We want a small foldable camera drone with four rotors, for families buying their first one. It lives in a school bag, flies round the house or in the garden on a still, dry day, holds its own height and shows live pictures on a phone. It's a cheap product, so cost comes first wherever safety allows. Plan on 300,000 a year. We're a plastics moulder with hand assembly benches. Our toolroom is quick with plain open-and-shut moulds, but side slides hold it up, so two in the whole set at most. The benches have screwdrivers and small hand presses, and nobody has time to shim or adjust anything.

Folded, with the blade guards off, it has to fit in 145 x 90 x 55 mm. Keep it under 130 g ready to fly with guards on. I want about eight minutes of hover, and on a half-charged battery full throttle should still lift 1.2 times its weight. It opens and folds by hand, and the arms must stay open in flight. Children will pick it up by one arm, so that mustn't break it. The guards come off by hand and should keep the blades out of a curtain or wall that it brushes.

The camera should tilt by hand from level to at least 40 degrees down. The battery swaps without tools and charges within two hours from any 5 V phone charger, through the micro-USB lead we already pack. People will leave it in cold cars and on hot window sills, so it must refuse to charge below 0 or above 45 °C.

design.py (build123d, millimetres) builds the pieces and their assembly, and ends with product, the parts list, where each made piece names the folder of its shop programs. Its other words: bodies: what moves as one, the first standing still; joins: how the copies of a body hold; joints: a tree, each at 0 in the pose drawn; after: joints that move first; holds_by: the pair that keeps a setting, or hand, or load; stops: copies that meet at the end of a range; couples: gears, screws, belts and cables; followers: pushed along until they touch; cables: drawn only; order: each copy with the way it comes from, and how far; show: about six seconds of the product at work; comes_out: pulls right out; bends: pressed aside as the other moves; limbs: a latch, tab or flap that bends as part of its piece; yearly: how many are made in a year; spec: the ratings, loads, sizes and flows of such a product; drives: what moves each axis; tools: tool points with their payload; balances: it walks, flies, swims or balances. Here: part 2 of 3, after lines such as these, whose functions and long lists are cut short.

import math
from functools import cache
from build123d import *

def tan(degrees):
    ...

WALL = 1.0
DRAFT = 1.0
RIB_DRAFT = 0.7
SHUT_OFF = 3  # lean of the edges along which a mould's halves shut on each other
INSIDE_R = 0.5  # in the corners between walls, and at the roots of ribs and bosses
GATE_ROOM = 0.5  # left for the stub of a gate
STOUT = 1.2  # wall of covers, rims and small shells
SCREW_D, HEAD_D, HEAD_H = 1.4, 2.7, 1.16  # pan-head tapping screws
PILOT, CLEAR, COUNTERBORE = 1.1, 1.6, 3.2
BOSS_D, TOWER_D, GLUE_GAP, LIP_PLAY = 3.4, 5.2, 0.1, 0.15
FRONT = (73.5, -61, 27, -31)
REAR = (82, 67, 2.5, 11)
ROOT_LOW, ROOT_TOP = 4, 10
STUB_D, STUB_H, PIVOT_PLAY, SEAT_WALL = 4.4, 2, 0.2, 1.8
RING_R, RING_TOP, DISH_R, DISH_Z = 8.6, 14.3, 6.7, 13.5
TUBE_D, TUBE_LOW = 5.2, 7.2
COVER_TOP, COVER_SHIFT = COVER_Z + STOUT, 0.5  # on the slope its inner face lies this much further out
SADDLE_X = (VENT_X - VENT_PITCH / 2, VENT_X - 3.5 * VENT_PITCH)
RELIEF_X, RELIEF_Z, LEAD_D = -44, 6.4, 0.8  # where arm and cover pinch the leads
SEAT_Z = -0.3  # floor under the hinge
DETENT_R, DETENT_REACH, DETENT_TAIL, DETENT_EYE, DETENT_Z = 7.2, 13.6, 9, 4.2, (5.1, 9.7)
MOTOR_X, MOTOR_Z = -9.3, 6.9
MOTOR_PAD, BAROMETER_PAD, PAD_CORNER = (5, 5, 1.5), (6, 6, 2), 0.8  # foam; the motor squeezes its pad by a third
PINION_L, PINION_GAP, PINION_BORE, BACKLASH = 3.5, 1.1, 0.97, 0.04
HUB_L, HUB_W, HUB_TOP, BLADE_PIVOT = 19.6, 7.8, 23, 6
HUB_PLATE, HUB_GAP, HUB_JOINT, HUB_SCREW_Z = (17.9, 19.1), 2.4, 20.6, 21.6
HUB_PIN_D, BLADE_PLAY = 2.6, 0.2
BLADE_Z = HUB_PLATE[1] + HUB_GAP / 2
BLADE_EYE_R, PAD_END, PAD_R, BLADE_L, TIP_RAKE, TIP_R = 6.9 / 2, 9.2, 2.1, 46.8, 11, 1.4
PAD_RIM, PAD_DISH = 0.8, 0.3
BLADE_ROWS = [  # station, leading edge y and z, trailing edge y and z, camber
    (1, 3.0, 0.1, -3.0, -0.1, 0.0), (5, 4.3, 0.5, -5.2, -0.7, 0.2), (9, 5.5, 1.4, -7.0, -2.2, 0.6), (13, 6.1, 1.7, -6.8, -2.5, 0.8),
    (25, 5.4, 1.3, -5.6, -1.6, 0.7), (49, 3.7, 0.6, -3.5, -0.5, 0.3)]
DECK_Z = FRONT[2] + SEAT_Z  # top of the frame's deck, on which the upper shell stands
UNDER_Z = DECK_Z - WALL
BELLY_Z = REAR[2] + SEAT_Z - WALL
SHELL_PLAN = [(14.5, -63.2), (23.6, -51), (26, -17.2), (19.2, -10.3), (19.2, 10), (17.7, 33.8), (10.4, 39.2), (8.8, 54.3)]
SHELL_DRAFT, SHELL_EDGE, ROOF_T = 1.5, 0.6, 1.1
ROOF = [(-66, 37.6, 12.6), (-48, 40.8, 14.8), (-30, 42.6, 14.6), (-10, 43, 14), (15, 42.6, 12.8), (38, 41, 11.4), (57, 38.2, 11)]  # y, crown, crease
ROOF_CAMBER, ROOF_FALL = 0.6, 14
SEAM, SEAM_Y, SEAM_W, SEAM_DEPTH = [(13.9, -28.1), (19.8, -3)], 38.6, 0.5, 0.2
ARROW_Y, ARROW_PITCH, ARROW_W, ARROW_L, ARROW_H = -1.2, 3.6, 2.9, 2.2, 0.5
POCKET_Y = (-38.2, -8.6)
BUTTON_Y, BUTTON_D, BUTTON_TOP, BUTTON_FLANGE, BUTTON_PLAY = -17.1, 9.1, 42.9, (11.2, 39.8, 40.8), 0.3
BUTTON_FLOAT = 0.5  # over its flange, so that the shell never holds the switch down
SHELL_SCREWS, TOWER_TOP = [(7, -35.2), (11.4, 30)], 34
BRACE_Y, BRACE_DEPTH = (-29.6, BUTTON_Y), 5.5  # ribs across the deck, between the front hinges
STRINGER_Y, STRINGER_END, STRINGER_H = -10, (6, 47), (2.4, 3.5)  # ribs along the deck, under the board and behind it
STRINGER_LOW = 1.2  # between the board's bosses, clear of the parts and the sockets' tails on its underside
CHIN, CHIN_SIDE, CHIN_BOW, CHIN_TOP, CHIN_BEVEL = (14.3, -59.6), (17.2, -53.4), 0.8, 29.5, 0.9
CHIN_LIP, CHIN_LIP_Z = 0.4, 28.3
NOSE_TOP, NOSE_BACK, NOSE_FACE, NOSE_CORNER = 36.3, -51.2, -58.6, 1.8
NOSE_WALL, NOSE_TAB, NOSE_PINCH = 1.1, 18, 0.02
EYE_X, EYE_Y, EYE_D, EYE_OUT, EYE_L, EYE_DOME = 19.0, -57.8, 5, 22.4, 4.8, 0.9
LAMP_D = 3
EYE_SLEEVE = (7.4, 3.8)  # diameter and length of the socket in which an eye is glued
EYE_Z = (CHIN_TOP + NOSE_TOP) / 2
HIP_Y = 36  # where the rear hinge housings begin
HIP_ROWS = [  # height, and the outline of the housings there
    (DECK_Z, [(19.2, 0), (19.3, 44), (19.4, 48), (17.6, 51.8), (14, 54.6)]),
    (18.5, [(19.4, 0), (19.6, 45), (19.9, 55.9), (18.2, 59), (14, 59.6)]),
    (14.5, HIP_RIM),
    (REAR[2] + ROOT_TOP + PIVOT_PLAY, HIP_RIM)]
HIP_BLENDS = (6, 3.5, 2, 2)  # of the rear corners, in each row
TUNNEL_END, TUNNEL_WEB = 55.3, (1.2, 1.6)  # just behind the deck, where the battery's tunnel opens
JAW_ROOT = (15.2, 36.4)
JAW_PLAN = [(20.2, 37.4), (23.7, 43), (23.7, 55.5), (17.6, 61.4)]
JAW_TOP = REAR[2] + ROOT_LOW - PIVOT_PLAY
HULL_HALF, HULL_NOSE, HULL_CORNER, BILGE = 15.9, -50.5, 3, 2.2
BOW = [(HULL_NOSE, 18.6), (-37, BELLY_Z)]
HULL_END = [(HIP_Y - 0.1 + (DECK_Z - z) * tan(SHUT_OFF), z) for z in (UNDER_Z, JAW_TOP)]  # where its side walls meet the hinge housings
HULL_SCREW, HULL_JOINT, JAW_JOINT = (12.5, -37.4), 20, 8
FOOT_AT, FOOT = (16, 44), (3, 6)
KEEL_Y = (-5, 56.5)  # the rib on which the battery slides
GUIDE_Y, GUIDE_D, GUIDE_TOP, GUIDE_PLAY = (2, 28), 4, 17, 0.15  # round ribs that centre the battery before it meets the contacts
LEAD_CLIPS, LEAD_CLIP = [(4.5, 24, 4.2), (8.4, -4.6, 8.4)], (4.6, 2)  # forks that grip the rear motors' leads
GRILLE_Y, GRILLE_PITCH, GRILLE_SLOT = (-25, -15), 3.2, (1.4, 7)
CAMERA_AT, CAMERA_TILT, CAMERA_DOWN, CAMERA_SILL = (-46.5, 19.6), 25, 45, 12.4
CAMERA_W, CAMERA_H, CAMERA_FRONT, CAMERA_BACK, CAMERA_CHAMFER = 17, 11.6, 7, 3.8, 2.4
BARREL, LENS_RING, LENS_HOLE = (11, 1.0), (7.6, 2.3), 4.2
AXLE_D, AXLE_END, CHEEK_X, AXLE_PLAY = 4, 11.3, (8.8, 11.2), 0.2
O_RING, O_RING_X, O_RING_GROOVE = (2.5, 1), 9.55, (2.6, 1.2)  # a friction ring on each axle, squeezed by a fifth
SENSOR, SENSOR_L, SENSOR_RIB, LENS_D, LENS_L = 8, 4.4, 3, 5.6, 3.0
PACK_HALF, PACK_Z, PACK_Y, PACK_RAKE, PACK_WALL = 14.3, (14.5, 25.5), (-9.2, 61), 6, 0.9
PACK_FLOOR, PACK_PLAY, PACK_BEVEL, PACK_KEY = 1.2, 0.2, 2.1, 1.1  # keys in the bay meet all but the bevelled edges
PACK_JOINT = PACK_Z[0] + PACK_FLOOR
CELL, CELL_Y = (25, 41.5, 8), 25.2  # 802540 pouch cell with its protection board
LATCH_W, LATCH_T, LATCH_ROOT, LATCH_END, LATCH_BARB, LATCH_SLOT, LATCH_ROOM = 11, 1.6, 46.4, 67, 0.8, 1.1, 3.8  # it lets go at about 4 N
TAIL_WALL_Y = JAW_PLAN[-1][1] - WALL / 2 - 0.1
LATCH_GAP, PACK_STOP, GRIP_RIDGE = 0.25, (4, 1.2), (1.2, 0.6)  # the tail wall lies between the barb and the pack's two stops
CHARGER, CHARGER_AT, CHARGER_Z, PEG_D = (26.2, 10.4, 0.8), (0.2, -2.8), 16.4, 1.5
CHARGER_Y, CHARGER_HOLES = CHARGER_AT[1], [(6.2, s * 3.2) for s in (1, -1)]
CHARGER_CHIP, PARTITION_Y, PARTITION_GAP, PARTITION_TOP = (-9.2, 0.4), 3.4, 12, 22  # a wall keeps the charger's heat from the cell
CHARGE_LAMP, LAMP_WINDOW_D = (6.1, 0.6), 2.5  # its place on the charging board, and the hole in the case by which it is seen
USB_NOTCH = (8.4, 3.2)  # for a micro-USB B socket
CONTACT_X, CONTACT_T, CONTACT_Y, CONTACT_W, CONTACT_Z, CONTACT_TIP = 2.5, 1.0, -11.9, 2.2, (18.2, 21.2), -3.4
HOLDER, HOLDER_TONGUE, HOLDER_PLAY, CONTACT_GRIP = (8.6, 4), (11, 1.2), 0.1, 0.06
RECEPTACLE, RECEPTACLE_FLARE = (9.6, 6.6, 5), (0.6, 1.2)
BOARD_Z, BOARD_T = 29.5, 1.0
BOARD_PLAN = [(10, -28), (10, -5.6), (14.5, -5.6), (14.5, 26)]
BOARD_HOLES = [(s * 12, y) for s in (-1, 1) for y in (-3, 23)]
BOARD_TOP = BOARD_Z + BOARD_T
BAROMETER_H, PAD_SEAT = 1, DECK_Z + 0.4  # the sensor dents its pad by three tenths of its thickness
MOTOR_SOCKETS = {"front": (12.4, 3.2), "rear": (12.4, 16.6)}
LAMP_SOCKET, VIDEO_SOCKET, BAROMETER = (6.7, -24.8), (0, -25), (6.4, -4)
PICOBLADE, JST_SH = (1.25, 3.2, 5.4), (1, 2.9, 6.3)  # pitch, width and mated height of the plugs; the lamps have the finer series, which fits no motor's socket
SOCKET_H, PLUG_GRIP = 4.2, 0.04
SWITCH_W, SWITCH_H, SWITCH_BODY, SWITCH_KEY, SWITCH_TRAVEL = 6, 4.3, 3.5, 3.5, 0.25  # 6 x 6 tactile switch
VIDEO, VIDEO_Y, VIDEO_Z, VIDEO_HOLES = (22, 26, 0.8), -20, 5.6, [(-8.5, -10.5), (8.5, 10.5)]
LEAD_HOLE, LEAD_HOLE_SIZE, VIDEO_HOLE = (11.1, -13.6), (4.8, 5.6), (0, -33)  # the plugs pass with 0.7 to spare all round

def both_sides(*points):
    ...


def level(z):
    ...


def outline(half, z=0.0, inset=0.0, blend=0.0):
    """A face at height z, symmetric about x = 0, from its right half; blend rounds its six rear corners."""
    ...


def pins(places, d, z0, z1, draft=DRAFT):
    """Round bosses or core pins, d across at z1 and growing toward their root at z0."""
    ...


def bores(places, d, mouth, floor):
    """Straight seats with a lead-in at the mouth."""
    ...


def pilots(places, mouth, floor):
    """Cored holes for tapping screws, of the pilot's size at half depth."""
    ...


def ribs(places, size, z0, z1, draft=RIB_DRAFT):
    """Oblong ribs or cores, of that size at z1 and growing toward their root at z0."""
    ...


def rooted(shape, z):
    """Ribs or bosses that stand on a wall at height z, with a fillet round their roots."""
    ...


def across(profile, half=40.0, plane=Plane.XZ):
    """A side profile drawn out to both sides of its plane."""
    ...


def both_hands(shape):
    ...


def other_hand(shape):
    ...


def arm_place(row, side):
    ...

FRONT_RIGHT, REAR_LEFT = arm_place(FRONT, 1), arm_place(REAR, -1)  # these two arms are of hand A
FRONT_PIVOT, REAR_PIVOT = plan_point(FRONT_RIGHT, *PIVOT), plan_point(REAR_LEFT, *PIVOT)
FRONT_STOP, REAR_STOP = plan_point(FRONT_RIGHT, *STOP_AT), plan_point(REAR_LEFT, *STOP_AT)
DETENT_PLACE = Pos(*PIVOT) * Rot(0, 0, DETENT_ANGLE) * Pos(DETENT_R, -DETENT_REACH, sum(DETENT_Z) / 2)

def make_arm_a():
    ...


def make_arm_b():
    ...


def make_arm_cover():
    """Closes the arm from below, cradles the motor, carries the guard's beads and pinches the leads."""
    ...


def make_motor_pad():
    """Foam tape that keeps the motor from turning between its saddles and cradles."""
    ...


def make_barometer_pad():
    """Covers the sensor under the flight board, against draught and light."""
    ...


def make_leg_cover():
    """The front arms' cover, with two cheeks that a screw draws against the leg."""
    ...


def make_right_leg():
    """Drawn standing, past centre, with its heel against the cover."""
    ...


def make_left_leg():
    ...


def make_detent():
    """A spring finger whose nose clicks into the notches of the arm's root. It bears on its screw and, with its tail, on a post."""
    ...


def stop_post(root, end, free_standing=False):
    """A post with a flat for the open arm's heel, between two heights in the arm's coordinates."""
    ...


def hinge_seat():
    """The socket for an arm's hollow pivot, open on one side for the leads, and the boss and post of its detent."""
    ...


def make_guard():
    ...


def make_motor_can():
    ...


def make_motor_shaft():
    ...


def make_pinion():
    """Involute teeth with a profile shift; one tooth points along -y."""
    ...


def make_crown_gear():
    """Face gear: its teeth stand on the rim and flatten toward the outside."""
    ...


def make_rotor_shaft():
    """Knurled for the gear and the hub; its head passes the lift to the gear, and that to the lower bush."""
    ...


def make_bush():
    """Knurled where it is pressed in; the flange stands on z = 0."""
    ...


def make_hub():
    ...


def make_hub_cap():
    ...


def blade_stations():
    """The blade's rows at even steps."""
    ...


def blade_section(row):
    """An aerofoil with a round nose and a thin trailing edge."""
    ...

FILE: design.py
@cache
def make_blade_a():
    """Turns anticlockwise, seen from above. Origin in the middle of its eye."""
    half = (HUB_GAP - BLADE_PLAY) / 2
    _, lead, _, trail, _, _ = BLADE_ROWS[-1]
    with BuildPart() as blade:
        loft([blade_section(row) for row in blade_stations()])
        with BuildSketch() as tip:
            corners = [(BLADE_L + y * tan(TIP_RAKE), y) for y in (trail - 0.1, lead + 0.1)]
            Polygon((0, -20), (BLADE_L - 12, -20), (BLADE_L - 8, trail - 1.1), *corners, (BLADE_L - 8, lead + 1.0), (BLADE_L - 12, 20), (0, 20), align=None)
            fillet(tip.vertices().sort_by(Axis.X)[-2:], TIP_R)
        extrude(amount=5, both=True, mode=Mode.INTERSECT)
        with BuildSketch(level(-half)) as pad:
            with BuildLine():
                Line((2, BLADE_EYE_R), (0, BLADE_EYE_R))
                ThreePointArc((0, BLADE_EYE_R), (-BLADE_EYE_R, 0), (0, -BLADE_EYE_R))
                Line((0, -BLADE_EYE_R), (2, -BLADE_EYE_R))
                Spline((2, -BLADE_EYE_R), (PAD_END - 0.8 * PAD_R, -PAD_R), (PAD_END, 0), (PAD_END - 0.8 * PAD_R, PAD_R), (2, BLADE_EYE_R), tangents=[(1, 0), (-1, 0)])
            make_face()
        extrude(amount=2 * half)
        # A dish follows the pad's outline, outside the hub
        with BuildSketch(level(half)):
            with BuildLine():
                start, end = BLADE_EYE_R + 0.3, PAD_END - PAD_RIM
                Polyline((end - 1.1, PAD_R - PAD_RIM), (start, BLADE_EYE_R - 1.3 * PAD_RIM), (start, 1.3 * PAD_RIM - BLADE_EYE_R), (end - 1.1, PAD_RIM - PAD_R))
                ThreePointArc((end - 1.1, PAD_RIM - PAD_R), (end, 0), (end - 1.1, PAD_R - PAD_RIM))
            make_face()
        extrude(amount=-PAD_DISH, mode=Mode.SUBTRACT)
        add(bores([(0, 0)], HUB_PIN_D + BLADE_PLAY, half, -half), mode=Mode.SUBTRACT)
    return blade.part


def make_blade_b():
    return other_hand(make_blade_a())


# ======== Body

@cache
def roof(drop=0.0):
    """All that lies under the crowned, creased roof, lowered by drop."""
    with BuildPart() as form:
        for y, crown, crease in ROOF:
            z = crown - drop - ROOF_CAMBER
            eaves = z - (30 - crease) * tan(ROOF_FALL)
            with BuildSketch(Plane.XZ.offset(-y)):
                with BuildLine():
                    Polyline((crease, z), (30, eaves), (30, 20), (-30, 20), (-30, eaves), (-crease, z))
                    ThreePointArc((-crease, z), (0, crown - drop), (crease, z))
                make_face()
        loft()
    return form.part


@cache
def shell_form(inset, drop):
    tall = BUTTON_TOP + 2 - DECK_Z
    with BuildPart() as form:
        loft([outline(SHELL_PLAN, DECK_Z, inset), outline(SHELL_PLAN, DECK_Z + tall, inset + tall * tan(SHELL_DRAFT))], ruled=True)
        add(roof(drop), mode=Mode.INTERSECT)
    return form.part


@cache
def shell_openings():
    """The pockets of the front arms and the mouth that takes the nose."""
    with BuildPart() as openings:
        add(ribs(both_sides((24, sum(POCKET_Y) / 2)), (14, POCKET_Y[1] - POCKET_Y[0]), DECK_Z, FRONT[2] + ROOT_TOP + PIVOT_PLAY))
        add(ribs([(0, NOSE_BACK - 10)], (60, 20.2), DECK_Z, NOSE_TOP + 0.05))
    return openings.part


@cache
def make_upper_shell():
    socket_z, bosses = FRONT[2] + ROOT_TOP + PIVOT_PLAY, both_sides(*SHELL_SCREWS)
    with BuildPart() as seams:
        with BuildSketch(level(TOWER_TOP)):
            for grow, mode in ((SEAM_W / 2, Mode.ADD), (-SEAM_W / 2, Mode.SUBTRACT)):
                with BuildSketch(mode=mode) as panel:
                    add(outline([*SEAM, (25, -2), (25, 0)], 0, -grow))
                    fillet(panel.vertices().group_by(Axis.Y)[0], 1.5 + grow)
            with Locations((0, SEAM_Y)):
                Rectangle(30, SEAM_W)
            with Locations((0, 0)):
                Rectangle(60, 8, mode=Mode.SUBTRACT)
        extrude(amount=12)
        add(roof(SEAM_DEPTH), mode=Mode.SUBTRACT)
    with BuildPart() as arrows:
        with BuildSketch(level(TOWER_TOP)):
            with Locations(*[(0, ARROW_Y + k * ARROW_PITCH) for k in range(3)]):
                Polygon((-ARROW_W / 2, 0), (ARROW_W / 2, 0), (0, ARROW_L), align=None)
        extrude(amount=12)
        add(roof(-ARROW_H), mode=Mode.INTERSECT)
        add(roof(ROOF_T / 2), mode=Mode.SUBTRACT)
    with BuildPart() as inside:
        # Screw bosses, sockets for the arms' stubs and the button's collar
        add(pins(bosses, BOSS_D, BUTTON_TOP, TOWER_TOP))
        add(pins(both_sides(FRONT_PIVOT), STUB_D + PIVOT_PLAY + 2 * WALL, BUTTON_TOP, socket_z))
        add(pins([(0, BUTTON_Y)], BUTTON_FLANGE[0] + 1, BUTTON_TOP, BUTTON_FLANGE[2] + BUTTON_FLOAT))
        add(roof(ROOF_T / 2), mode=Mode.INTERSECT)
    with BuildPart() as shell:
        add(shell_form(0, 0))
        sides = [f for f in shell.faces() if abs(f.normal_at().Z) < 0.1]
        fillet([e for f in sides for e in f.edges() if e.bounding_box().min.Z > DECK_Z + 1], SHELL_EDGE)
        with BuildPart(mode=Mode.SUBTRACT) as room:
            add(shell_form(WALL, ROOF_T))
            sides = [f for f in room.faces() if abs(f.normal_at().Z) < 0.1]
            fillet([e for f in sides for e in f.edges() if e.bounding_box().max.Z > DECK_Z + 1], INSIDE_R)
        add(shell_openings(), mode=Mode.SUBTRACT)
        add(seams.part, mode=Mode.SUBTRACT)
        add([arrows.part, inside.part])
        add(pilots(bosses, TOWER_TOP, TOWER_TOP + 5.5), mode=Mode.SUBTRACT)
        add(bores(both_sides(FRONT_PIVOT), STUB_D + PIVOT_PLAY, socket_z, socket_z + 2.8), mode=Mode.SUBTRACT)
        add(bores([(0, BUTTON_Y)], BUTTON_D + 2 * BUTTON_PLAY, BUTTON_FLANGE[2] + BUTTON_FLOAT, BUTTON_TOP + 1), mode=Mode.SUBTRACT)
    return shell.part


def deck_plan(z, inset=0.0, bevel=0.0):
    (front_x, front_y), (side_x, side_y) = (CHIN[0] - bevel / 2, CHIN[1] + bevel), SHELL_PLAN[1]
    half = [(front_x, front_y), CHIN_SIDE, (side_x, side_y + 0.5), *SHELL_PLAN[2:4], (HIP_ROWS[0][1][0][0], HIP_Y), *HIP_ROWS[0][1][1:]]
    with BuildSketch(level(z)) as plan:
        with BuildLine():
            Polyline(*half, *[(-x, y) for x, y in reversed(half)])
            ThreePointArc((-front_x, front_y), (0, front_y - CHIN_BOW), (front_x, front_y))
        make_face()
        fillet(plan.vertices().sort_by(Axis.Y)[-6:], HIP_BLENDS[0])
        if inset:
            offset(amount=-inset, kind=Kind.INTERSECTION)
    return plan.sketch


@cache
def hip_form(inset):
    """The two rear hinge housings and the battery's tunnel as one solid; with an inset, the room inside."""
    rim = HIP_ROWS[-1][0]
    rim_y, lean = HIP_Y + (DECK_Z - rim) * tan(SHUT_OFF) - 0.2 * inset, tan(RIB_DRAFT) if inset else -tan(SHUT_OFF)
    with BuildPart() as form:
        loft([outline([(half[0][0], rim_y + (z - rim) * lean), *half[1:]], z - (inset / 2 if k == 1 else 0), inset * 1.2, HIP_BLENDS[k])
              for k, (z, half) in enumerate(HIP_ROWS)], ruled=True)
        if inset:
            split(bisect_by=level(DECK_Z - inset), keep=Keep.BOTTOM)
    return form.part


def battery_tunnel(mouth=False):
    """Its sides are drafted downward under the deck, and upward in the mouth behind it."""
    heights = (HIP_ROWS[-1][0], UNDER_Z)
    with BuildPart() as tunnel:
        add(ribs([(0, 50)], (2 * (PACK_HALF + PACK_PLAY), 40), *(heights[::-1] if mouth else heights)))
        split(bisect_by=Plane((0, TUNNEL_END, UNDER_Z), z_dir=(0, 1, tan(SHUT_OFF))), keep=Keep.TOP if mouth else Keep.BOTTOM)
    return tunnel.part


def cheek_slot(play):
    """The slots in the lower shell that take the camera's axles; with less play, the frame's tongues that close them."""
    y, z = CAMERA_AT
    with BuildPart() as slot:
        with BuildSketch(Plane.YZ):
            half = (AXLE_D + AXLE_PLAY) / 2 + play
            Polygon((y - half, z), (y + half, z), (y + half + 0.1, UNDER_Z), (y - half - 0.1, UNDER_Z), align=None)
        extrude(amount=CHEEK_X[1] + 0.2, both=True)
    return slot.part


def axle_seat():
    with BuildPart() as seat:
        with Locations(Plane.YZ):
            with Locations(CAMERA_AT):
                Cylinder((AXLE_D + AXLE_PLAY) / 2, 2 * CHEEK_X[1] + 0.4)
    return seat.part


def holder_plan(z, play=0.0):
    """The contacts' holder, with a tongue at each end."""
    with BuildSketch(level(z)) as plan:
        with Locations((0, CONTACT_Y)):
            for long, wide in (HOLDER, HOLDER_TONGUE):
                Rectangle(long + 2 * play, wide + 2 * play)
    return plan.sketch


def holder_way():
    """The pocket in which the holder hangs, and the window by which its blades pass the deck."""
    with BuildPart() as way_in:
        extrude(holder_plan(CONTACT_Z[1], HOLDER_PLAY), amount=DECK_Z - CONTACT_Z[1], taper=-RIB_DRAFT)
        add(ribs([(0, (CONTACT_Y + CONTACT_TIP + 0.4) / 2)], (2 * CONTACT_X + CONTACT_T + 0.6, CONTACT_TIP - CONTACT_Y + 0.4), DECK_Z, CONTACT_Z[1]))
    return way_in.part


def chin_lip():
    with BuildPart() as lip:
        extrude(deck_plan(CHIN_LIP_Z, -CHIN_LIP), amount=CHIN_TOP - CHIN_LIP_Z)
        extrude(deck_plan(CHIN_LIP_Z, STOUT / 2), amount=CHIN_TOP - CHIN_LIP_Z, mode=Mode.SUBTRACT)
        split(bisect_by=Plane.XZ.offset(-CHIN_SIDE[1] + WALL))
    return lip.part


@cache
def make_frame():
    hip_z, towers, brace_x = HIP_ROWS[-1][0], both_sides(*SHELL_SCREWS), HULL_HALF - 1.5 * WALL - 0.2
    with BuildPart() as rim:
        # The chin, and the sills under the front arms
        sill = ROOT_LOW - PIVOT_PLAY - SEAT_Z - 0.1
        lean = sill * tan(DRAFT)
        loft([deck_plan(DECK_Z), deck_plan(DECK_Z + sill, lean)], ruled=True)
        with BuildPart(mode=Mode.SUBTRACT) as well:
            loft([deck_plan(DECK_Z, STOUT + 2 * lean), deck_plan(DECK_Z + sill, STOUT + lean)], ruled=True)
            fillet(well.faces().sort_by(Axis.Z)[0].edges(), INSIDE_R)
        add(across([(-70, DECK_Z), (NOSE_BACK, DECK_Z), (NOSE_BACK, CHIN_TOP), (-70, CHIN_TOP)], 30, Plane.YZ)
            + ribs([(0, POCKET_Y[0] + 12.5)], (60, 24.2), DECK_Z, TOWER_TOP), mode=Mode.INTERSECT)
    with BuildPart() as hips:
        add(hip_form(0))
        with BuildPart(mode=Mode.SUBTRACT) as room:
            add(hip_form(WALL))
            faces = room.faces().sort_by(Axis.Z)
            fillet([*faces[-1].edges(), *[e for e in room.edges() if e.center().Y < HIP_Y + 3 and e.bounding_box().size.Z > INSIDE_R]], INSIDE_R)
        with BuildPart():
            add(pins(both_sides(REAR_PIVOT), STUB_D + PIVOT_PLAY + 2 * WALL, UNDER_Z, hip_z))
            add(both_hands(REAR_LEFT * stop_post(UNDER_Z - REAR[2], JAW_JOINT - REAR[2])))
            add(ribs(both_sides((PACK_HALF + TUNNEL_WEB[0] / 2, TUNNEL_END + 0.4)), TUNNEL_WEB, UNDER_Z, hip_z))
            add(hip_form(WALL / 2), mode=Mode.INTERSECT)
        add(battery_tunnel() + battery_tunnel(mouth=True), mode=Mode.SUBTRACT)
        add(both_hands(REAR_LEFT * stop_post(PACK_Z[0] - PACK_PLAY - REAR[2], JAW_JOINT - REAR[2])))
        add(ribs(both_sides((PACK_HALF + PACK_PLAY, 46)), (2 * PACK_KEY, 8), UNDER_Z, UNDER_Z - PACK_KEY))
    with BuildPart() as tongues:
        add(cheek_slot(-0.1))
        add(ribs(both_sides((sum(CHEEK_X) / 2, CAMERA_AT[0])), (CHEEK_X[1] - CHEEK_X[0] - 0.1, 10), UNDER_Z, CAMERA_AT[1] + 1.2), mode=Mode.INTERSECT)
        add(axle_seat(), mode=Mode.SUBTRACT)
    with BuildPart() as frame:
        loft([deck_plan(UNDER_Z, bevel=CHIN_BEVEL), deck_plan(DECK_Z)], ruled=True)
        add([rim.part, chin_lip(), hips.part, tongues.part])
        add(both_hands(FRONT_RIGHT * (hinge_seat() + stop_post(SEAT_Z, ROOT_LOW + 2.5, free_standing=True))))
        # Towers and bosses for the shells and the board, a post under the switch, a seat for the barometer's pad and lips that locate the upper shell
        add(rooted(pins(towers, TOWER_D, DECK_Z, TOWER_TOP), DECK_Z))
        add(rooted(pins(both_sides(HULL_SCREW), BOSS_D, UNDER_Z, HULL_JOINT), UNDER_Z))
        add(rooted(pins(BOARD_HOLES, BOSS_D, DECK_Z, BOARD_Z), DECK_Z))
        add(rooted(pins([(0, BUTTON_Y)], 2, DECK_Z, BOARD_Z), DECK_Z))
        add(ribs([BAROMETER], BAROMETER_PAD[:2], DECK_Z, PAD_SEAT))
        add(ribs(both_sides((SHELL_PLAN[4][0] - 1.5 * WALL - LIP_PLAY, 7)), (WALL, 4), DECK_Z, DECK_Z + 1.2))
        # A box of ribs braces the front hinges and the switch, and locates the lower shell
        add(rooted(ribs([(0, y) for y in BRACE_Y], (2 * brace_x, STOUT), UNDER_Z, UNDER_Z - BRACE_DEPTH), UNDER_Z))
        add(rooted(ribs([(0, BRACE_Y[0])], (2 * FRONT_STOP[0], STOUT), DECK_Z, DECK_Z + BRACE_DEPTH), DECK_Z))
        sides = ribs(both_sides((brace_x, sum(BRACE_Y) / 2 - 1)), (WALL, BRACE_Y[1] - BRACE_Y[0] + 4), UNDER_Z, UNDER_Z - BRACE_DEPTH)
        add([sides, rooted(sides, UNDER_Z) & across([(-brace_x, 0), (brace_x, 0), (brace_x, DECK_Z), (-brace_x, DECK_Z)])])
        # Stringers run through the board's bosses to the rear towers, and on over the hinge housings
        tower, (fore, aft) = SHELL_SCREWS[1], BOARD_HOLES[-2:]
        for start, end, high in (((fore[0], STRINGER_Y), fore, STRINGER_H[0]), (fore, aft, STRINGER_LOW), (aft, (aft[0], tower[1]), STRINGER_H[0]), (tower, STRINGER_END, STRINGER_H[1])):
            along = Pos(*start) * Rot(0, 0, math.degrees(math.atan2(end[1] - start[1], end[0] - start[0])))
            add(both_hands(along * rooted(ribs([(math.dist(start, end) / 2, 0)], (math.dist(start, end), WALL), DECK_Z, DECK_Z + high), DECK_Z)))
        # Pocket for the nose's tab, with four ribs that pinch it
        add(rooted(ribs([(0, NOSE_BACK - WALL / 2)], (NOSE_TAB + 2 * WALL + 0.2, 3 * WALL + 0.2), DECK_Z, CHIN_TOP - 0.1), DECK_Z))
        add(ribs([(0, NOSE_BACK - WALL / 2)], (NOSE_TAB + 0.2, WALL + 0.2), CHIN_TOP, DECK_Z), mode=Mode.SUBTRACT)
        add(pins(both_sides(*[(NOSE_TAB / 3, NOSE_BACK - WALL / 2 + s * (WALL - NOSE_PINCH + 0.03)) for s in (1, -1)]), WALL, DECK_Z, CHIN_TOP - 0.6))
        # A bulkhead takes the plugging forces from the contacts' holder, and two fences keep the rear motors' leads from the battery
        behind = CONTACT_Y + HOLDER[1] / 2
        add(rooted(ribs([(0, behind - HOLDER[1] / 2 - 0.6)], (HOLDER_TONGUE[0] + 2 * STOUT + 0.2, HOLDER[1] + 1.2), UNDER_Z, CONTACT_Z[1]), UNDER_Z))
        add(rooted(ribs(both_sides((LEAD_HOLE[0], behind - 0.3)), (LEAD_HOLE_SIZE[0] + 0.6, 0.9), UNDER_Z, PACK_Z[0] + 1, draft=0.5), UNDER_Z))
        add(holder_way(), mode=Mode.SUBTRACT)
        # Screw holes and wire ways
        add(pins(towers, COUNTERBORE, UNDER_Z, TOWER_TOP - WALL), mode=Mode.SUBTRACT)
        add(pins(towers, CLEAR, TOWER_TOP - WALL, TOWER_TOP, draft=0), mode=Mode.SUBTRACT)
        add(pins(both_sides(FRONT_STOP), 1.8, FRONT[2] + ROOT_LOW + 2.5, DECK_Z + 1), mode=Mode.SUBTRACT)
        add(pilots(both_sides(HULL_SCREW), HULL_JOINT, HULL_JOINT + 5), mode=Mode.SUBTRACT)
        add(pilots(both_sides(REAR_STOP), JAW_JOINT, JAW_JOINT + 5), mode=Mode.SUBTRACT)
        add(pilots(BOARD_HOLES, BOARD_Z, UNDER_Z), mode=Mode.SUBTRACT)
        add(bores(both_sides(REAR_PIVOT), STUB_D + PIVOT_PLAY, hip_z, hip_z + 3), mode=Mode.SUBTRACT)
        with BuildSketch(level(UNDER_Z - INSIDE_R)):
            with Locations(*both_sides(LEAD_HOLE)):
                RectangleRounded(*LEAD_HOLE_SIZE, 1)
            with Locations(VIDEO_HOLE):
                RectangleRounded(7, 5, 1.5)
        extrude(amount=WALL + 2 * INSIDE_R, mode=Mode.SUBTRACT)
    return frame.part


@cache
def hull_form(inset, blend=0.0):
    """The lower shell as one solid; with an inset, the room inside, whose corners blend rounds."""
    deep, end = UNDER_Z - BELLY_Z, [(y + 3 * inset, z) for y, z in reversed(HULL_END)]
    half = [(HULL_HALF - HULL_CORNER, HULL_NOSE), (HULL_HALF, HULL_NOSE + 1.5 * HULL_CORNER), (HULL_HALF, 50)]
    bilge = HULL_HALF - deep * tan(DRAFT) - BILGE - 0.7 * inset
    (y0, z0), (y1, _) = BOW
    slant = (y1 - y0) / (z0 - BELLY_Z)
    shift = inset * math.hypot(1, slant)
    jaw = [JAW_ROOT, *JAW_PLAN]
    with BuildPart() as form:
        loft([outline(half, UNDER_Z, inset), outline(half, BELLY_Z + inset, inset + (deep - inset) * tan(DRAFT))], ruled=True)
        add(across([(y0 + shift - 10 * slant, z0 + 10), (y1 + shift, BELLY_Z), (end[0][0], BELLY_Z), *end, (end[1][0], z0 + 10)], 30, Plane.YZ), mode=Mode.INTERSECT)
        for s in (1, -1):
            split(bisect_by=Plane((s * bilge, 0, BELLY_Z + inset), z_dir=(-s, 0, 1)))
        if blend:
            fillet([e for e in form.edges() if e.center().Y < HIP_Y and e.center().Z < UNDER_Z - blend], blend)
        with BuildPart() as jaws:
            loft([outline(jaw, JAW_TOP, inset), outline(jaw, BELLY_Z + inset, inset + (JAW_TOP - BELLY_Z - inset) * tan(2 * DRAFT))], ruled=True)
            if blend:
                fillet([e for e in jaws.edges() if e.center().Z < JAW_TOP - blend], blend)
    return form.part


def camera_bay():
    return ribs([(0, HULL_NOSE)], (2 * CHEEK_X[0], 22), UNDER_Z, CAMERA_SILL)

@cache
def make_lower_shell():
    """Battery bay, camera bay and the lower jaws of the rear hinges."""
    floor, sill = BELLY_Z + WALL, PACK_Z[0]
    video = [(x, VIDEO_Y + y) for x, y in VIDEO_HOLES]
    with BuildPart() as inside:
        add(ribs(both_sides((sum(CHEEK_X) / 2 + 0.15, CAMERA_AT[0] - 1)), (CHEEK_X[1] - CHEEK_X[0] - 0.3, 10), floor, UNDER_Z - 0.2, draft=0.5))
        add(pins(both_sides(HULL_SCREW), TOWER_D, floor, HULL_JOINT))
        add(rooted(pins(video, BOSS_D, floor, VIDEO_Z), floor))
        add(rooted(ribs([(-x, y) for x, y in video], (WALL, 3), floor, VIDEO_Z), floor))
        add(pins(both_sides(*[(PACK_HALF + GUIDE_PLAY + GUIDE_D / 2 + 0.03, y) for y in GUIDE_Y]), GUIDE_D, floor, GUIDE_TOP, draft=RIB_DRAFT))
        add(hull_form(WALL / 2), mode=Mode.INTERSECT)
    with BuildPart() as shell:
        add(hull_form(0))
        add(hull_form(WALL, INSIDE_R), mode=Mode.SUBTRACT)
        add(inside.part)
        add(both_hands(REAR_LEFT * hinge_seat()) & across([(0, 0), (70, 0), (70, sill), (0, sill)], JAW_PLAN[1][0] - 0.4, Plane.YZ))
        add(ribs(both_sides((JAW_PLAN[1][0] - 1.4, REAR_PIVOT[1])), (1.8, 6.4), floor, JAW_TOP - 0.1))
        add(both_hands(REAR_LEFT * stop_post(SEAT_Z - WALL / 2, JAW_JOINT - REAR[2])))
        # The keel and the gusseted tail wall carry the battery, and the wall catches its latch
        add(rooted(ribs([(0, sum(KEEL_Y) / 2)], (WALL, KEEL_Y[1] - KEEL_Y[0]), floor, sill, draft=0.5), floor))
        add(ribs([(0, TAIL_WALL_Y)], (2 * (REAR_STOP[0] - TOWER_D / 2) - 0.6, WALL), JAW_TOP, sill, draft=0.5))
        add(rooted(ribs(both_sides((LATCH_W / 2 + LATCH_SLOT + WALL, JAW_PLAN[-1][1] - 3.05)), (WALL, 4.3), floor, sill, draft=0.5), floor))
        for x, y, z in LEAD_CLIPS:
            add(rooted(ribs(both_sides((x, y)), (LEAD_CLIP[0], WALL), floor, z + LEAD_CLIP[1] - LEAD_D / 2), floor))
            add(ribs(both_sides((x, y)), (2 * LEAD_D, 2 * WALL), z + LEAD_CLIP[1], z - LEAD_D / 2, draft=2), mode=Mode.SUBTRACT)
        with BuildSketch(level(BELLY_Z)):
            with Locations(*both_sides(FOOT_AT)):
                SlotOverall(FOOT[1], FOOT[0], rotation=90)
        extrude(amount=-BELLY_Z, taper=10)
        for cut in (camera_bay(), cheek_slot(0), axle_seat()):
            add(cut, mode=Mode.SUBTRACT)
        # Screw wells, holes for the driver to reach the upper shell's screws, and the grille under the video module
        for places, joint in ((both_sides(HULL_SCREW), HULL_JOINT), (both_sides(REAR_STOP), JAW_JOINT)):
            add(pins(places, COUNTERBORE - 0.2, 0, joint - WALL, draft=0.5), mode=Mode.SUBTRACT)
            add(pins(places, CLEAR, joint - WALL, joint, draft=0), mode=Mode.SUBTRACT)
        add(pilots(video, VIDEO_Z, floor - 0.4), mode=Mode.SUBTRACT)
        with BuildSketch(level(BELLY_Z)):
            with Locations(*[(k * GRILLE_PITCH, y) for k in (-1.5, -0.5, 0.5, 1.5) for y in GRILLE_Y]):
                SlotOverall(GRILLE_SLOT[1], GRILLE_SLOT[0], rotation=90)
            with Locations(*both_sides(*SHELL_SCREWS)):
                Circle(COUNTERBORE / 2)
        extrude(amount=2 * WALL, mode=Mode.SUBTRACT)
    return shell.part


@cache
def nose_form(inset):
    high, deep = NOSE_TOP - CHIN_TOP - 2 * inset, NOSE_BACK - NOSE_FACE + 2
    with BuildPart() as form:
        with BuildSketch(Plane.XZ.offset(-NOSE_BACK)):
            with Locations((0, EYE_Z)):
                RectangleRounded(2 * (EYE_OUT + 0.6 - inset), high, NOSE_CORNER - inset)
        extrude(amount=deep, taper=RIB_DRAFT)
        with BuildSketch(level(DECK_Z)):
            with BuildLine():
                half = [(CHIN[0] - 0.4 * inset, NOSE_FACE + inset), (CHIN[0] + 1.2 - 0.4 * inset, EYE_Y + inset), (EYE_OUT - inset, EYE_Y + inset), (EYE_OUT + 0.7 - inset, NOSE_BACK)]
                Polyline(*half, *[(-x, y) for x, y in reversed(half)])
                ThreePointArc((-half[0][0], half[0][1]), (0, half[0][1] - CHIN_BOW), half[0])
            make_face()
        extrude(amount=12, mode=Mode.INTERSECT)
    return form.part


def along_y(places, d, y0, y1):
    with BuildPart() as pin:
        with BuildSketch(Plane.XZ.offset(-y0)):
            with Locations(*places):
                Circle(d / 2)
        extrude(amount=y0 - y1)
    return pin.part


EYES = both_sides((EYE_X, EYE_Z))


def eye_seats():
    return Plane.XZ.offset(-EYE_Y) * pins(EYES, EYE_D + GLUE_GAP / 2, 1, -EYE_L, draft=0.5)


def make_nose():
    d, long = EYE_SLEEVE
    with BuildPart() as sleeves:  # each runs into the side wall
        with BuildSketch(Plane.XZ.offset(-EYE_Y)):
            with Locations(*both_sides((EYE_X + d / 2, EYE_Z))):
                SlotOverall(2 * d, d)
        extrude(amount=-long, taper=DRAFT)
        add(nose_form(NOSE_WALL / 2), mode=Mode.INTERSECT)
    with BuildPart() as nose:
        add(nose_form(0))
        add(nose_form(NOSE_WALL), mode=Mode.SUBTRACT)
        add(sleeves.part)
        with Locations((0, NOSE_BACK, DECK_Z + GATE_ROOM)):
            Box(NOSE_TAB, WALL, CHIN_TOP + 0.2 - DECK_Z - GATE_ROOM, align=(Align.CENTER, Align.MAX, Align.MIN))
        add(eye_seats(), mode=Mode.SUBTRACT)
    return nose.part


def make_eye():
    """A smoked lens over a 3 mm lamp; its face stands on z = 0."""
    bore = LAMP_D / 2 + 0.03
    with BuildPart() as eye:
        with BuildSketch(Plane.XZ):
            with BuildLine():
                Polyline((EYE_D / 2, 0), (EYE_D / 2, -EYE_L), (bore, -EYE_L), (bore, -0.5), (0, -0.5), (0, EYE_DOME))
                TangentArc((0, EYE_DOME), (EYE_D / 2, 0), tangent=(1, 0))
            make_face()
        revolve(axis=Axis.Z)
    return eye.part


def make_lamp():
    with BuildPart() as lamp:
        add(pins([(0, 0)], LAMP_D, 0, 5.16, draft=0))
        fillet(lamp.edges().group_by(Axis.Z)[-1], 1.45)
        add(pins([(0, 0)], 3.8, 0, 1, draft=0))
        add(ribs(both_sides((1.25, 0)), (0.5, 0.5), 0, -4, draft=0))
    return lamp.part


def make_button():
    d, low, top = BUTTON_FLANGE
    with BuildPart() as button:
        add(pins([(0, 0)], BUTTON_D, top, BUTTON_TOP, draft=0))
        fillet(button.edges().group_by(Axis.Z)[-1], 0.3)
        add(pins([(0, 0)], d, low, top, draft=0))
        add(pins([(0, 0)], BUTTON_D - 2.2, low, BUTTON_TOP - 1.3), mode=Mode.SUBTRACT)
        add(pins([(0, 0)], 2.4, BUTTON_TOP - 1.3, BOARD_TOP + SWITCH_H))
        # Sunk relief: an open ring and a bar
        with BuildSketch(level(BUTTON_TOP)):
            Circle(2.9)
            Circle(2.3, mode=Mode.SUBTRACT)
            with Locations((0, 2)):
                Rectangle(2.4, 3, mode=Mode.SUBTRACT)
                Rectangle(0.6, 2.6)
        extrude(amount=-0.2, mode=Mode.SUBTRACT)
    return button.part


# ======== Camera

def camera_section(y, inset=0.0):
    w, h, c = CAMERA_W / 2, CAMERA_H / 2, CAMERA_CHAMFER
    with BuildSketch(Plane.XZ.offset(-y)) as section:
        add(outline([(w - c, -h), (w, c - h), (w, h - 1), (w - 1, h)], 0, inset))
    return section.sketch


def camera_axles():
    d, wide = O_RING_GROOVE
    with BuildPart() as axles:
        with BuildSketch():
            Rectangle(2 * AXLE_END, AXLE_D / 2, align=(Align.CENTER, Align.MIN))
            with Locations(*both_sides((O_RING_X, d / 2))):
                Rectangle(wide, AXLE_D, align=(Align.CENTER, Align.MIN), mode=Mode.SUBTRACT)
        revolve(axis=Axis.X)
    return axles.part


def make_o_ring():
    bore, cord = O_RING
    with BuildPart() as ring:
        Torus((bore + cord) / 2, cord / 2)
    return ring.part


def camera_room():
    """Room and seat for the lens module; two ribs square its body."""
    with BuildPart() as room:
        loft([camera_section(0, STOUT), camera_section(WALL - CAMERA_FRONT, STOUT + 0.12)], ruled=True)
        with BuildSketch(Plane.XZ.offset(CAMERA_FRONT - WALL)):
            with Locations(*both_sides(((SENSOR + STOUT + GLUE_GAP) / 2, 0))):
                Rectangle(STOUT, CAMERA_H)
        extrude(amount=-SENSOR_RIB, taper=RIB_DRAFT, mode=Mode.SUBTRACT)
        add(along_y([(0, 0)], LENS_D + 2 * GLUE_GAP, 0, 0.9 - CAMERA_FRONT - LENS_RING[1]))
    return room.part


def make_camera_front():
    face = -CAMERA_FRONT
    with BuildPart() as front:
        loft([camera_section(0), camera_section(face, 0.15)], ruled=True)
        add(along_y([(0, 0)], BARREL[0], face, face - BARREL[1]))
        chamfer(front.edges().group_by(Axis.Y)[0], 0.7)
        add(along_y([(0, 0)], LENS_RING[0], face, face - LENS_RING[1]))
        add(camera_axles())
        split(bisect_by=Plane.XZ)
        add(camera_room(), mode=Mode.SUBTRACT)
        add(along_y([(0, 0)], LENS_HOLE, 0, face - LENS_RING[1]), mode=Mode.SUBTRACT)
    return front.part


def camera_back_form(inset):
    with BuildPart() as form:
        loft([camera_section(0, inset), camera_section(CAMERA_BACK - inset, 1.7 + 0.6 * inset)], ruled=True)
    return form.part


def make_camera_back():
    """Its four lips enter the front half; the ribbon leaves by the slot."""
    with BuildPart() as back:
        add(camera_back_form(0))
        add(camera_axles())
        split(bisect_by=Plane.XZ, keep=Keep.BOTTOM)
        add(camera_back_form(STOUT), mode=Mode.SUBTRACT)
        with Locations(*both_sides((CAMERA_W / 2 - 1.5 * STOUT - LIP_PLAY, 0.8))):
            Box(STOUT, 4, 4)
        with Locations(*[(0, 0.7, s * (CAMERA_H / 2 - STOUT - WALL / 2 - GLUE_GAP / 2)) for s in (1, -1)]):
            Box(5, 3.6, WALL)
        with Locations((0, CAMERA_BACK, 0)):
            Box(7, 4, 1.4, mode=Mode.SUBTRACT)
    return back.part


def make_lens_module():
    front = WALL - CAMERA_FRONT
    with BuildPart() as module:
        with Locations((0, front + SENSOR_L / 2, 0)):
            Box(SENSOR, SENSOR_L, SENSOR)
        add(along_y([(0, 0)], LENS_D, front, front - LENS_L + 0.65))
        add(along_y([(0, 0)], LENS_HOLE - 0.4, front, front - LENS_L))
        fillet(module.edges().group_by(Axis.Y)[0], 0.5)
    return module.part


# ======== Battery

def pack_form(inset):
    (y0, y1), low, high = PACK_Y, PACK_JOINT, PACK_Z[1] - inset
    lean = (high - low) * tan(DRAFT)
    with BuildPart() as form:
        for z, front, back, side in ((low, 0, 0, 0), (high, lean, PACK_RAKE * (high - low) / (PACK_Z[1] - low), lean)):
            with BuildSketch(level(z)):
                a, b = y0 + front + inset, y1 - back - 1.2 * inset
                with Locations((0, (a + b) / 2)):
                    RectangleRounded(2 * (PACK_HALF - side - inset), b - a, 1.6 - inset)
        loft(ruled=True)
        for s in (1, -1):
            split(bisect_by=Plane((s * (PACK_HALF - PACK_BEVEL), 0, PACK_Z[1] - 1.6 * inset), z_dir=(-s, 0, -1)))
    return form.part


def pack_openings():
    low, board = PACK_JOINT, CHARGER_Z + CHARGER[2]
    with BuildPart() as openings:
        add(ribs([(0, PACK_Y[0])], (RECEPTACLE[0] + 0.4, 4), low, board + RECEPTACLE[2] + 0.2, draft=SHUT_OFF))
        add(ribs([(PACK_HALF, CHARGER_Y)], (4, USB_NOTCH[0]), low, board + USB_NOTCH[1], draft=SHUT_OFF))
        add(ribs([(0, PACK_Y[1] + 1.5)], (LATCH_W + 2 * LATCH_SLOT, 12), low, low + LATCH_ROOM, draft=SHUT_OFF))
    return openings.part


def make_battery_case():
    with BuildPart() as case:
        add(pack_form(0))
        # Finger and thumb pinch the latch against this ledge and draw the battery out
        low, top = PACK_JOINT + LATCH_ROOM, PACK_JOINT + LATCH_ROOM + STOUT
        add(across([(PACK_Y[1] - 4, low), (LATCH_END, low), (LATCH_END, top + GRIP_RIDGE[1]), (LATCH_END - GRIP_RIDGE[0], top + GRIP_RIDGE[1]), (LATCH_END - GRIP_RIDGE[0], top),
                    (PACK_Y[1], top), (PACK_Y[1] - 4, top + 1.6)], LATCH_W / 2, Plane.YZ))
        with BuildPart(mode=Mode.SUBTRACT) as room:
            add(pack_form(PACK_WALL))
            fillet([e for e in room.edges() if e.bounding_box().min.Z > PACK_JOINT + 1], INSIDE_R)
        add(pack_openings(), mode=Mode.SUBTRACT)
        # Vents over the charger, and a window over its lamp
        with BuildSketch(level(PACK_Z[1])):
            with Locations((CHARGER_CHIP[0] + 1.8, CHARGER_Y)):
                with GridLocations(GRILLE_PITCH, 0, 3, 1):
                    SlotOverall(GRILLE_SLOT[1], GRILLE_SLOT[0], rotation=90)
            with Locations((CHARGE_LAMP[0], CHARGER_Y + CHARGE_LAMP[1])):
                Circle(LAMP_WINDOW_D / 2)
        extrude(amount=-PACK_WALL, mode=Mode.SUBTRACT)
    return case.part


def make_battery_base():
    (y0, y1), low, top = PACK_Y, PACK_Z[0], PACK_JOINT
    catch, stop = TAIL_WALL_Y - WALL / 2 - LATCH_GAP, TAIL_WALL_Y + WALL / 2 + 0.02
    stop_x = LATCH_W / 2 + LATCH_SLOT + PACK_STOP[0] / 2
    pegs = [(x, CHARGER_Y + y) for x, y in CHARGER_HOLES]
    with BuildPart() as base:
        with BuildSketch(level(low)):
            with Locations((0, (y0 + y1) / 2)):
                RectangleRounded(2 * PACK_HALF, y1 - y0, 1.6)
            with Locations((0, stop + PACK_STOP[1])):
                Rectangle(2 * stop_x + PACK_STOP[0], 4, align=(Align.CENTER, Align.MAX))
            # The latch is a tongue of the floor
            with Locations((0, LATCH_ROOT)):
                Rectangle(LATCH_W + 2 * LATCH_SLOT, 30, align=(Align.CENTER, Align.MIN), mode=Mode.SUBTRACT)
                Rectangle(LATCH_W, LATCH_END - LATCH_ROOT, align=(Align.CENTER, Align.MIN))
        extrude(amount=PACK_FLOOR)
        add(across([(catch - 2.6, low), (catch - 0.4, low - LATCH_BARB), (catch, low - LATCH_BARB), (catch, low)], LATCH_W / 2 - 1, Plane.YZ))
        add(across([(LATCH_ROOT - 0.3, top), (LATCH_ROOT, low + LATCH_T), (LATCH_END - WALL, low + LATCH_T), (LATCH_END - WALL, top + 1.4), (LATCH_END, top + 1.4), (LATCH_END, low - GRIP_RIDGE[1]),
                    (LATCH_END - GRIP_RIDGE[0], low - GRIP_RIDGE[1]), (LATCH_END - GRIP_RIDGE[0], low)], LATCH_W / 2, Plane.YZ))
        add(ribs(both_sides((stop_x, stop + PACK_STOP[1] / 2)), PACK_STOP, low, low - STOUT, draft=0))
        # Lips that locate the case and the cell, the wall in front of the cell, and the seats of the charging board, which keep away from its charger
        inner = PACK_HALF - PACK_WALL - 0.4
        add(ribs(both_sides(((inner + PARTITION_GAP / 2) / 2, PARTITION_Y)), (inner - PARTITION_GAP / 2, PACK_WALL), top, PARTITION_TOP))
        add(ribs([(0, CHARGER_Y)], (WALL, 6), top, CHARGER_Z))
        add(ribs([*both_sides((PACK_HALF - PACK_WALL - WALL / 2 - LIP_PLAY, 50))], (WALL, 6), top, top + 1))
        add(ribs(both_sides((LATCH_W / 2 + LATCH_SLOT + 2.4, CELL_Y + CELL[1] / 2 + 0.9)), (4, STOUT), top, top + 1.5))
        add(pins(pegs, PEG_D + 1.4, top, CHARGER_Z))
        add(pins(pegs, PEG_D, CHARGER_Z, CHARGER_Z + 1.4, draft=0))
        add(ribs([(PACK_HALF - 1.2, CHARGER_Y)], (2.3, USB_NOTCH[0] - 0.2), top, CHARGER_Z))
        add(ribs([(0, y0 + 1.2)], (RECEPTACLE[0] + 0.2, 2.3), top, CHARGER_Z))
    return base.part


def make_cell():
    with BuildPart() as cell:
        Box(*CELL, align=(Align.CENTER, Align.CENTER, Align.MIN))
        fillet(cell.edges().filter_by(Axis.Y), 1.5)
    return cell.part


def make_charging_board():
    with BuildPart() as board:
        with BuildSketch():
            with Locations((CHARGER_AT[0], 0)):
                RectangleRounded(*CHARGER[:2], 1)
            with Locations(*CHARGER_HOLES):
                Circle(BOARD_HOLE_D / 2, mode=Mode.SUBTRACT)
        extrude(amount=CHARGER[2])
    return board.part


def make_receptacle():
    """Two sprung slots for 1 mm blades, with flared mouths; it stands on the board at z = 0."""
    board = CHARGER_Z + CHARGER[2]
    with BuildPart() as socket:
        Box(*RECEPTACLE, align=(Align.CENTER, Align.MIN, Align.MIN))
        with Locations(*[(s * CONTACT_X, 0, sum(CONTACT_Z) / 2 - board) for s in (1, -1)]):
            Box(CONTACT_T, 2 * RECEPTACLE[1] - 1, CONTACT_Z[1] - CONTACT_Z[0] + 0.5, mode=Mode.SUBTRACT)
        with BuildSketch(level(CONTACT_Z[0] - board - 0.25)):
            with Locations(*both_sides((CONTACT_X, 0))):
                flare, deep = RECEPTACLE_FLARE
                Polygon((-CONTACT_T / 2 - flare, 0), (CONTACT_T / 2 + flare, 0), (CONTACT_T / 2, deep), (-CONTACT_T / 2, deep), align=None)
        extrude(amount=CONTACT_Z[1] - CONTACT_Z[0] + 0.5, mode=Mode.SUBTRACT)
    return socket.part


def contact_outline():
    """A blade with a tail that is pressed through the holder and soldered into the flight board; the origin is the tail's foot."""
    half, high, tip, top = CONTACT_W / 2, CONTACT_Z[1] - CONTACT_Z[0], CONTACT_TIP - CONTACT_Y, BOARD_TOP + 0.9 - CONTACT_Z[0]
    neck = DECK_Z + 0.6 - CONTACT_Z[0]
    return [(-half, 0), (tip - 1.2, 0), (tip, 0.6), (tip, high - 0.6), (tip - 1.2, high), (half, high), (half, neck), (half - 0.3, neck + 0.8), (half - 0.3, top),
            (0.3 - half, top), (0.3 - half, neck + 0.8), (-half, neck)]


def make_contact():
    with BuildPart() as contact:
        with BuildSketch():
            Polygon(*contact_outline(), align=None)
        extrude(amount=CONTACT_T)
    return contact.part


def contact_slots(z0, z1, grow=0.0):
    return ribs(both_sides((CONTACT_X, CONTACT_Y)), (CONTACT_T + grow, CONTACT_W - CONTACT_GRIP + grow), z0, z1, draft=0)


def make_contact_holder():
    """Bears the heat of soldering. It lies between the blades and the flight board, and goes into the frame with them."""
    with BuildPart() as holder:
        extrude(holder_plan(BOARD_Z), amount=CONTACT_Z[1] - BOARD_Z, taper=0.5)
        add(ribs([(0, CONTACT_Y)], (1.8, 1.9), BOARD_Z, CONTACT_Z[1] + WALL), mode=Mode.SUBTRACT)
        add(contact_slots(CONTACT_Z[1], BOARD_Z), mode=Mode.SUBTRACT)
    return holder.part


# ======== Boards and plugs

SOCKET_PLACES = [(s * x, y, s * 90) for x, y in MOTOR_SOCKETS.values() for s in (1, -1)] + [(s * LAMP_SOCKET[0], LAMP_SOCKET[1], 90 - s * 90) for s in (1, -1)]
TAIL_HOLE_D, BOARD_HOLE_D = 2.1, 1.7


def make_flight_board():
    with BuildPart() as board:
        with BuildSketch() as plan:
            add(outline(BOARD_PLAN))
            fillet(plan.vertices(), 1)
            with Locations(*BOARD_HOLES):
                Circle(BOARD_HOLE_D / 2, mode=Mode.SUBTRACT)
            with Locations(*both_sides((CONTACT_X, CONTACT_Y))):
                Circle(TAIL_HOLE_D / 2, mode=Mode.SUBTRACT)
        extrude(amount=BOARD_T)
    return board.part


def socket_of(ways, pitch, wide, _):
    long = pitch * (ways - 1) + 3
    with BuildPart() as socket:
        Box(long, wide, SOCKET_H, align=(Align.CENTER, Align.CENTER, Align.MIN))
        add(ribs([(0, 0)], (long - 1, wide - 1), SOCKET_H, 1.2, draft=0), mode=Mode.SUBTRACT)
        add(ribs([(0, wide / 2)], (1, 2), SOCKET_H, 2, draft=0), mode=Mode.SUBTRACT)  # keyway
    return socket.part


def plug_of(ways, pitch, wide, top):
    long = pitch * (ways - 1) + 3
    with BuildPart() as plug:
        add(ribs([(0, 0)], (long - 1 + PLUG_GRIP, wide - 1 + PLUG_GRIP), 1.2, SOCKET_H, draft=0))
        add(ribs([(0, 0)], (long, wide), SOCKET_H, top, draft=0))
        add(ribs([(0, wide / 2 - 0.4)], (0.9, 0.8), 2.2, SOCKET_H, draft=0))  # key
    return plug.part


def make_socket():
    return socket_of(2, *PICOBLADE)


def make_plug():
    return plug_of(2, *PICOBLADE)


def make_lamp_socket():
    return socket_of(2, *JST_SH)


def make_lamp_plug():
    return plug_of(2, *JST_SH)


def make_video_socket():
    return socket_of(3, *PICOBLADE)


def make_video_plug():
    return plug_of(3, *PICOBLADE)


def make_switch():
    with BuildPart() as body:
        Box(SWITCH_W, SWITCH_W, SWITCH_BODY, align=(Align.CENTER, Align.CENTER, Align.MIN))
        add(ribs(both_sides((3.7, 2.25), (3.7, -2.25)), (1.6, 0.7), 0, 0.3, draft=0))
        add(pins([(0, 0)], SWITCH_KEY + 0.1, SWITCH_BODY - 0.8 - SWITCH_TRAVEL, SWITCH_BODY, draft=0), mode=Mode.SUBTRACT)
    return body.part


def make_switch_key():
    with BuildPart() as key:
        add(pins([(0, 0)], SWITCH_KEY, SWITCH_BODY - 0.8, SWITCH_H, draft=0))
        chamfer(key.edges().group_by(Axis.Z)[-1], 0.15)
    return key.part


def make_video_module():
    with BuildPart() as module:
        with BuildSketch():
            RectangleRounded(*VIDEO[:2], 1)
            with Locations(*VIDEO_HOLES):
                Circle(BOARD_HOLE_D / 2, mode=Mode.SUBTRACT)
        extrude(amount=VIDEO[2])
        add(ribs([(-1, 2)], (13, 14), VIDEO[2], VIDEO[2] + 1.8, draft=0))  # radio shield
        add(ribs([(0, -10.5)], (10, 3.5), VIDEO[2], VIDEO[2] + 1.2, draft=0))  # ribbon socket
    return module.part


def screw_of(length):
    with BuildPart() as screw:
        with BuildSketch(Plane.XZ):
            with BuildLine():
                Polyline((HEAD_D / 2 - 0.4, HEAD_H), (0, HEAD_H), (0, -length), (0.15, -length), (SCREW_D / 2, 0.8 * SCREW_D - length), (SCREW_D / 2, 0), (HEAD_D / 2, 0), (HEAD_D / 2, 0.67))
                TangentArc((HEAD_D / 2, 0.67), (HEAD_D / 2 - 0.4, HEAD_H), tangent=(0, 1))
            make_face()
        revolve(axis=Axis.Z)
        with Locations((0, 0, HEAD_H)):
            Box(1.5, 0.35, 1.2, mode=Mode.SUBTRACT)
            Box(0.35, 1.5, 1.2, mode=Mode.SUBTRACT)
    return screw.part


def make_short_screw():
    return screw_of(4)


def make_screw():
    return screw_of(5)


def make_long_screw():
    return screw_of(8)


def make_leg_screw():
    return screw_of(10)


# ======== Places

CORNERS = ["front right", "rear left", "front left", "rear right"]  # the first two have arms of hand A and turn clockwise
ARMS = [FRONT_RIGHT, REAR_LEFT, arm_place(FRONT, -1), arm_place(REAR, 1)]
HANDS = [1, 1, -1, -1]
HUB_ANGLES = [57, 23, 74, 109]
BLADE_ANGLES = [(18.5, 23.5), (36, 47.5), (33, 12), (-32.5, -33.5)]  # off the hub's line
HUBS = [Pos(arm.position) * Rot(0, 0, angle) for arm, angle in zip(ARMS, HUB_ANGLES)]
BLADES = [hub * Rot(0, 0, 180 * k) * Pos(BLADE_PIVOT, 0, BLADE_Z) * Rot(0, 0, angle) for hub, pair in zip(HUBS, BLADE_ANGLES) for k, angle in enumerate(pair)]
MOTORS = [arm * Location(Plane.YZ.offset(MOTOR_X)) * Pos(0, MOTOR_Z, 0) for arm in ARMS]
FLIP = Rot(180, 0, 0)
DETENTS = [arm * (DETENT_PLACE if hand > 0 else FLIP * Pos(0, 0, -sum(DETENT_Z)) * DETENT_PLACE) for arm, hand in zip(ARMS, HANDS)]
CAMERA = Pos(0, *CAMERA_AT) * Rot(CAMERA_TILT, 0, 0)
EYE_PLACES = [Pos(x, EYE_Y, z) * Rot(90, 0, 0) for x, z in EYES]
SOCKETS = [Pos(x, y, BOARD_TOP) * Rot(0, 0, angle) for x, y, angle in SOCKET_PLACES]

if __name__ == "__main__":
    arm_a, arm_b, arm_cover, leg_cover, guard, detent = make_arm_a(), make_arm_b(), make_arm_cover(), make_leg_cover(), make_guard(), make_detent()
    can, motor_shaft, pinion, crown, shaft, bush = make_motor_can(), make_motor_shaft(), make_pinion(), make_crown_gear(), make_rotor_shaft(), make_bush()
    hub, cap, blade_a, blade_b, motor_pad = make_hub(), make_hub_cap(), make_blade_a(), make_blade_b(), make_motor_pad()
    eye, lamp, ring, contact, socket, plug = make_eye(), make_lamp(), make_o_ring(), make_contact(), make_socket(), make_plug()
    lamp_socket, lamp_plug = make_lamp_socket(), make_lamp_plug()
    short, screw, long, leg_screw = make_short_screw(), make_screw(), make_long_screw(), make_leg_screw()
    assembly = Compound(children=[
        Pos() * make_frame(),  # Frame-1
        Pos() * make_upper_shell(),  # Upper shell-1
        Pos() * make_lower_shell(),  # Lower shell-1
        Pos() * make_nose(),  # Nose-1
        *[place * Rot(0, 0, turn) * eye for place, turn in zip(EYE_PLACES, (180, 0))],  # Eye
        *[place * Pos(0, 0, -EYE_L - 1) * Rot(0, 0, 90) * lamp for place in EYE_PLACES],  # Lamp
        Pos(0, BUTTON_Y, 0) * make_button(),  # Power button-1
        *[place * arm_a for place in ARMS[:2]],  # Arm A
        *[place * arm_b for place in ARMS[2:]],  # Arm B
        *[place * leg_cover for place in ARMS[::2]],  # Leg cover
        *[place * arm_cover for place in ARMS[1::2]],  # Arm cover
        ARMS[0] * make_right_leg(),  # Right leg-1
        ARMS[2] * make_left_leg(),  # Left leg-1
        *[place * detent for place in DETENTS],  # Detent spring
        *[place * guard for place in ARMS],  # Guard
        *[place * can for place in MOTORS[:2]],  # Motor A
        *[place * can for place in MOTORS[2:]],  # Motor B
        *[place * motor_shaft for place in MOTORS[:2]],  # Motor shaft A
        *[place * motor_shaft for place in MOTORS[2:]],  # Motor shaft B
        *[place * Pos(sum(SADDLE_X) / 2, 0, COVER_TOP) * motor_pad for place in ARMS],  # Motor pad
        *[place * Pos(0, 0, PINION_GAP) * pinion for place in MOTORS],  # Pinion
        *[place * crown for place in ARMS],  # Crown gear
        *[place * shaft for place in ARMS],  # Rotor shaft
        *[place * seat * bush for place in ARMS for seat in (Pos(0, 0, DISH_Z), Pos(0, 0, TUBE_LOW) * FLIP)],  # Bush
        *[place * hub for place in HUBS],  # Hub
        *[place * cap for place in HUBS],  # Hub cap
        *[place * blade_b for place in BLADES[:4]],  # Blade B
        *[place * blade_a for place in BLADES[4:]],  # Blade A
        CAMERA * make_camera_front(),  # Camera front-1
        CAMERA * make_camera_back(),  # Camera back-1
        CAMERA * make_lens_module(),  # Lens module-1
        *[CAMERA * Location(Plane.YZ.offset(s * O_RING_X)) * ring for s in (1, -1)],  # Friction ring
        Pos() * make_battery_case(),  # Battery case-1
        Pos() * make_battery_base(),  # Battery base-1
        Pos(0, CELL_Y, PACK_JOINT + 0.05) * make_cell(),  # Cell-1
        Pos(0, CHARGER_Y, CHARGER_Z) * make_charging_board(),  # Charging board-1
        Pos(0, PACK_Y[0] + 0.1, CHARGER_Z + CHARGER[2]) * make_receptacle(),  # Receptacle-1
        *[Location(Plane.YZ.offset(s * CONTACT_X - CONTACT_T / 2)) * Pos(CONTACT_Y, CONTACT_Z[0], 0) * contact for s in (1, -1)],  # Contact
        Pos() * make_contact_holder(),  # Contact holder-1
        Pos(0, 0, BOARD_Z) * make_flight_board(),  # Flight board-1
        Pos(*BAROMETER, PAD_SEAT) * make_barometer_pad(),  # Barometer pad-1
        Pos(0, BUTTON_Y, BOARD_TOP) * make_switch(),  # Switch-1
        Pos(0, BUTTON_Y, BOARD_TOP) * make_switch_key(),  # Switch key-1
        *[place * socket for place in SOCKETS[:4]],  # Socket
        *[place * plug for place in SOCKETS[:4]],  # Plug
        *[place * lamp_socket for place in SOCKETS[4:]],  # Lamp socket
        *[place * lamp_plug for place in SOCKETS[4:]],  # Lamp plug
        Pos(*VIDEO_SOCKET, BOARD_TOP) * make_video_socket(),  # Video socket-1
        Pos(*VIDEO_SOCKET, BOARD_TOP) * make_video_plug(),  # Video plug-1
        Pos(0, VIDEO_Y, VIDEO_Z) * make_video_module(),  # Video module-1
        *[place * Pos(0, 0, HUB_SCREW_Z) * short for place in HUBS],  # Hub screw
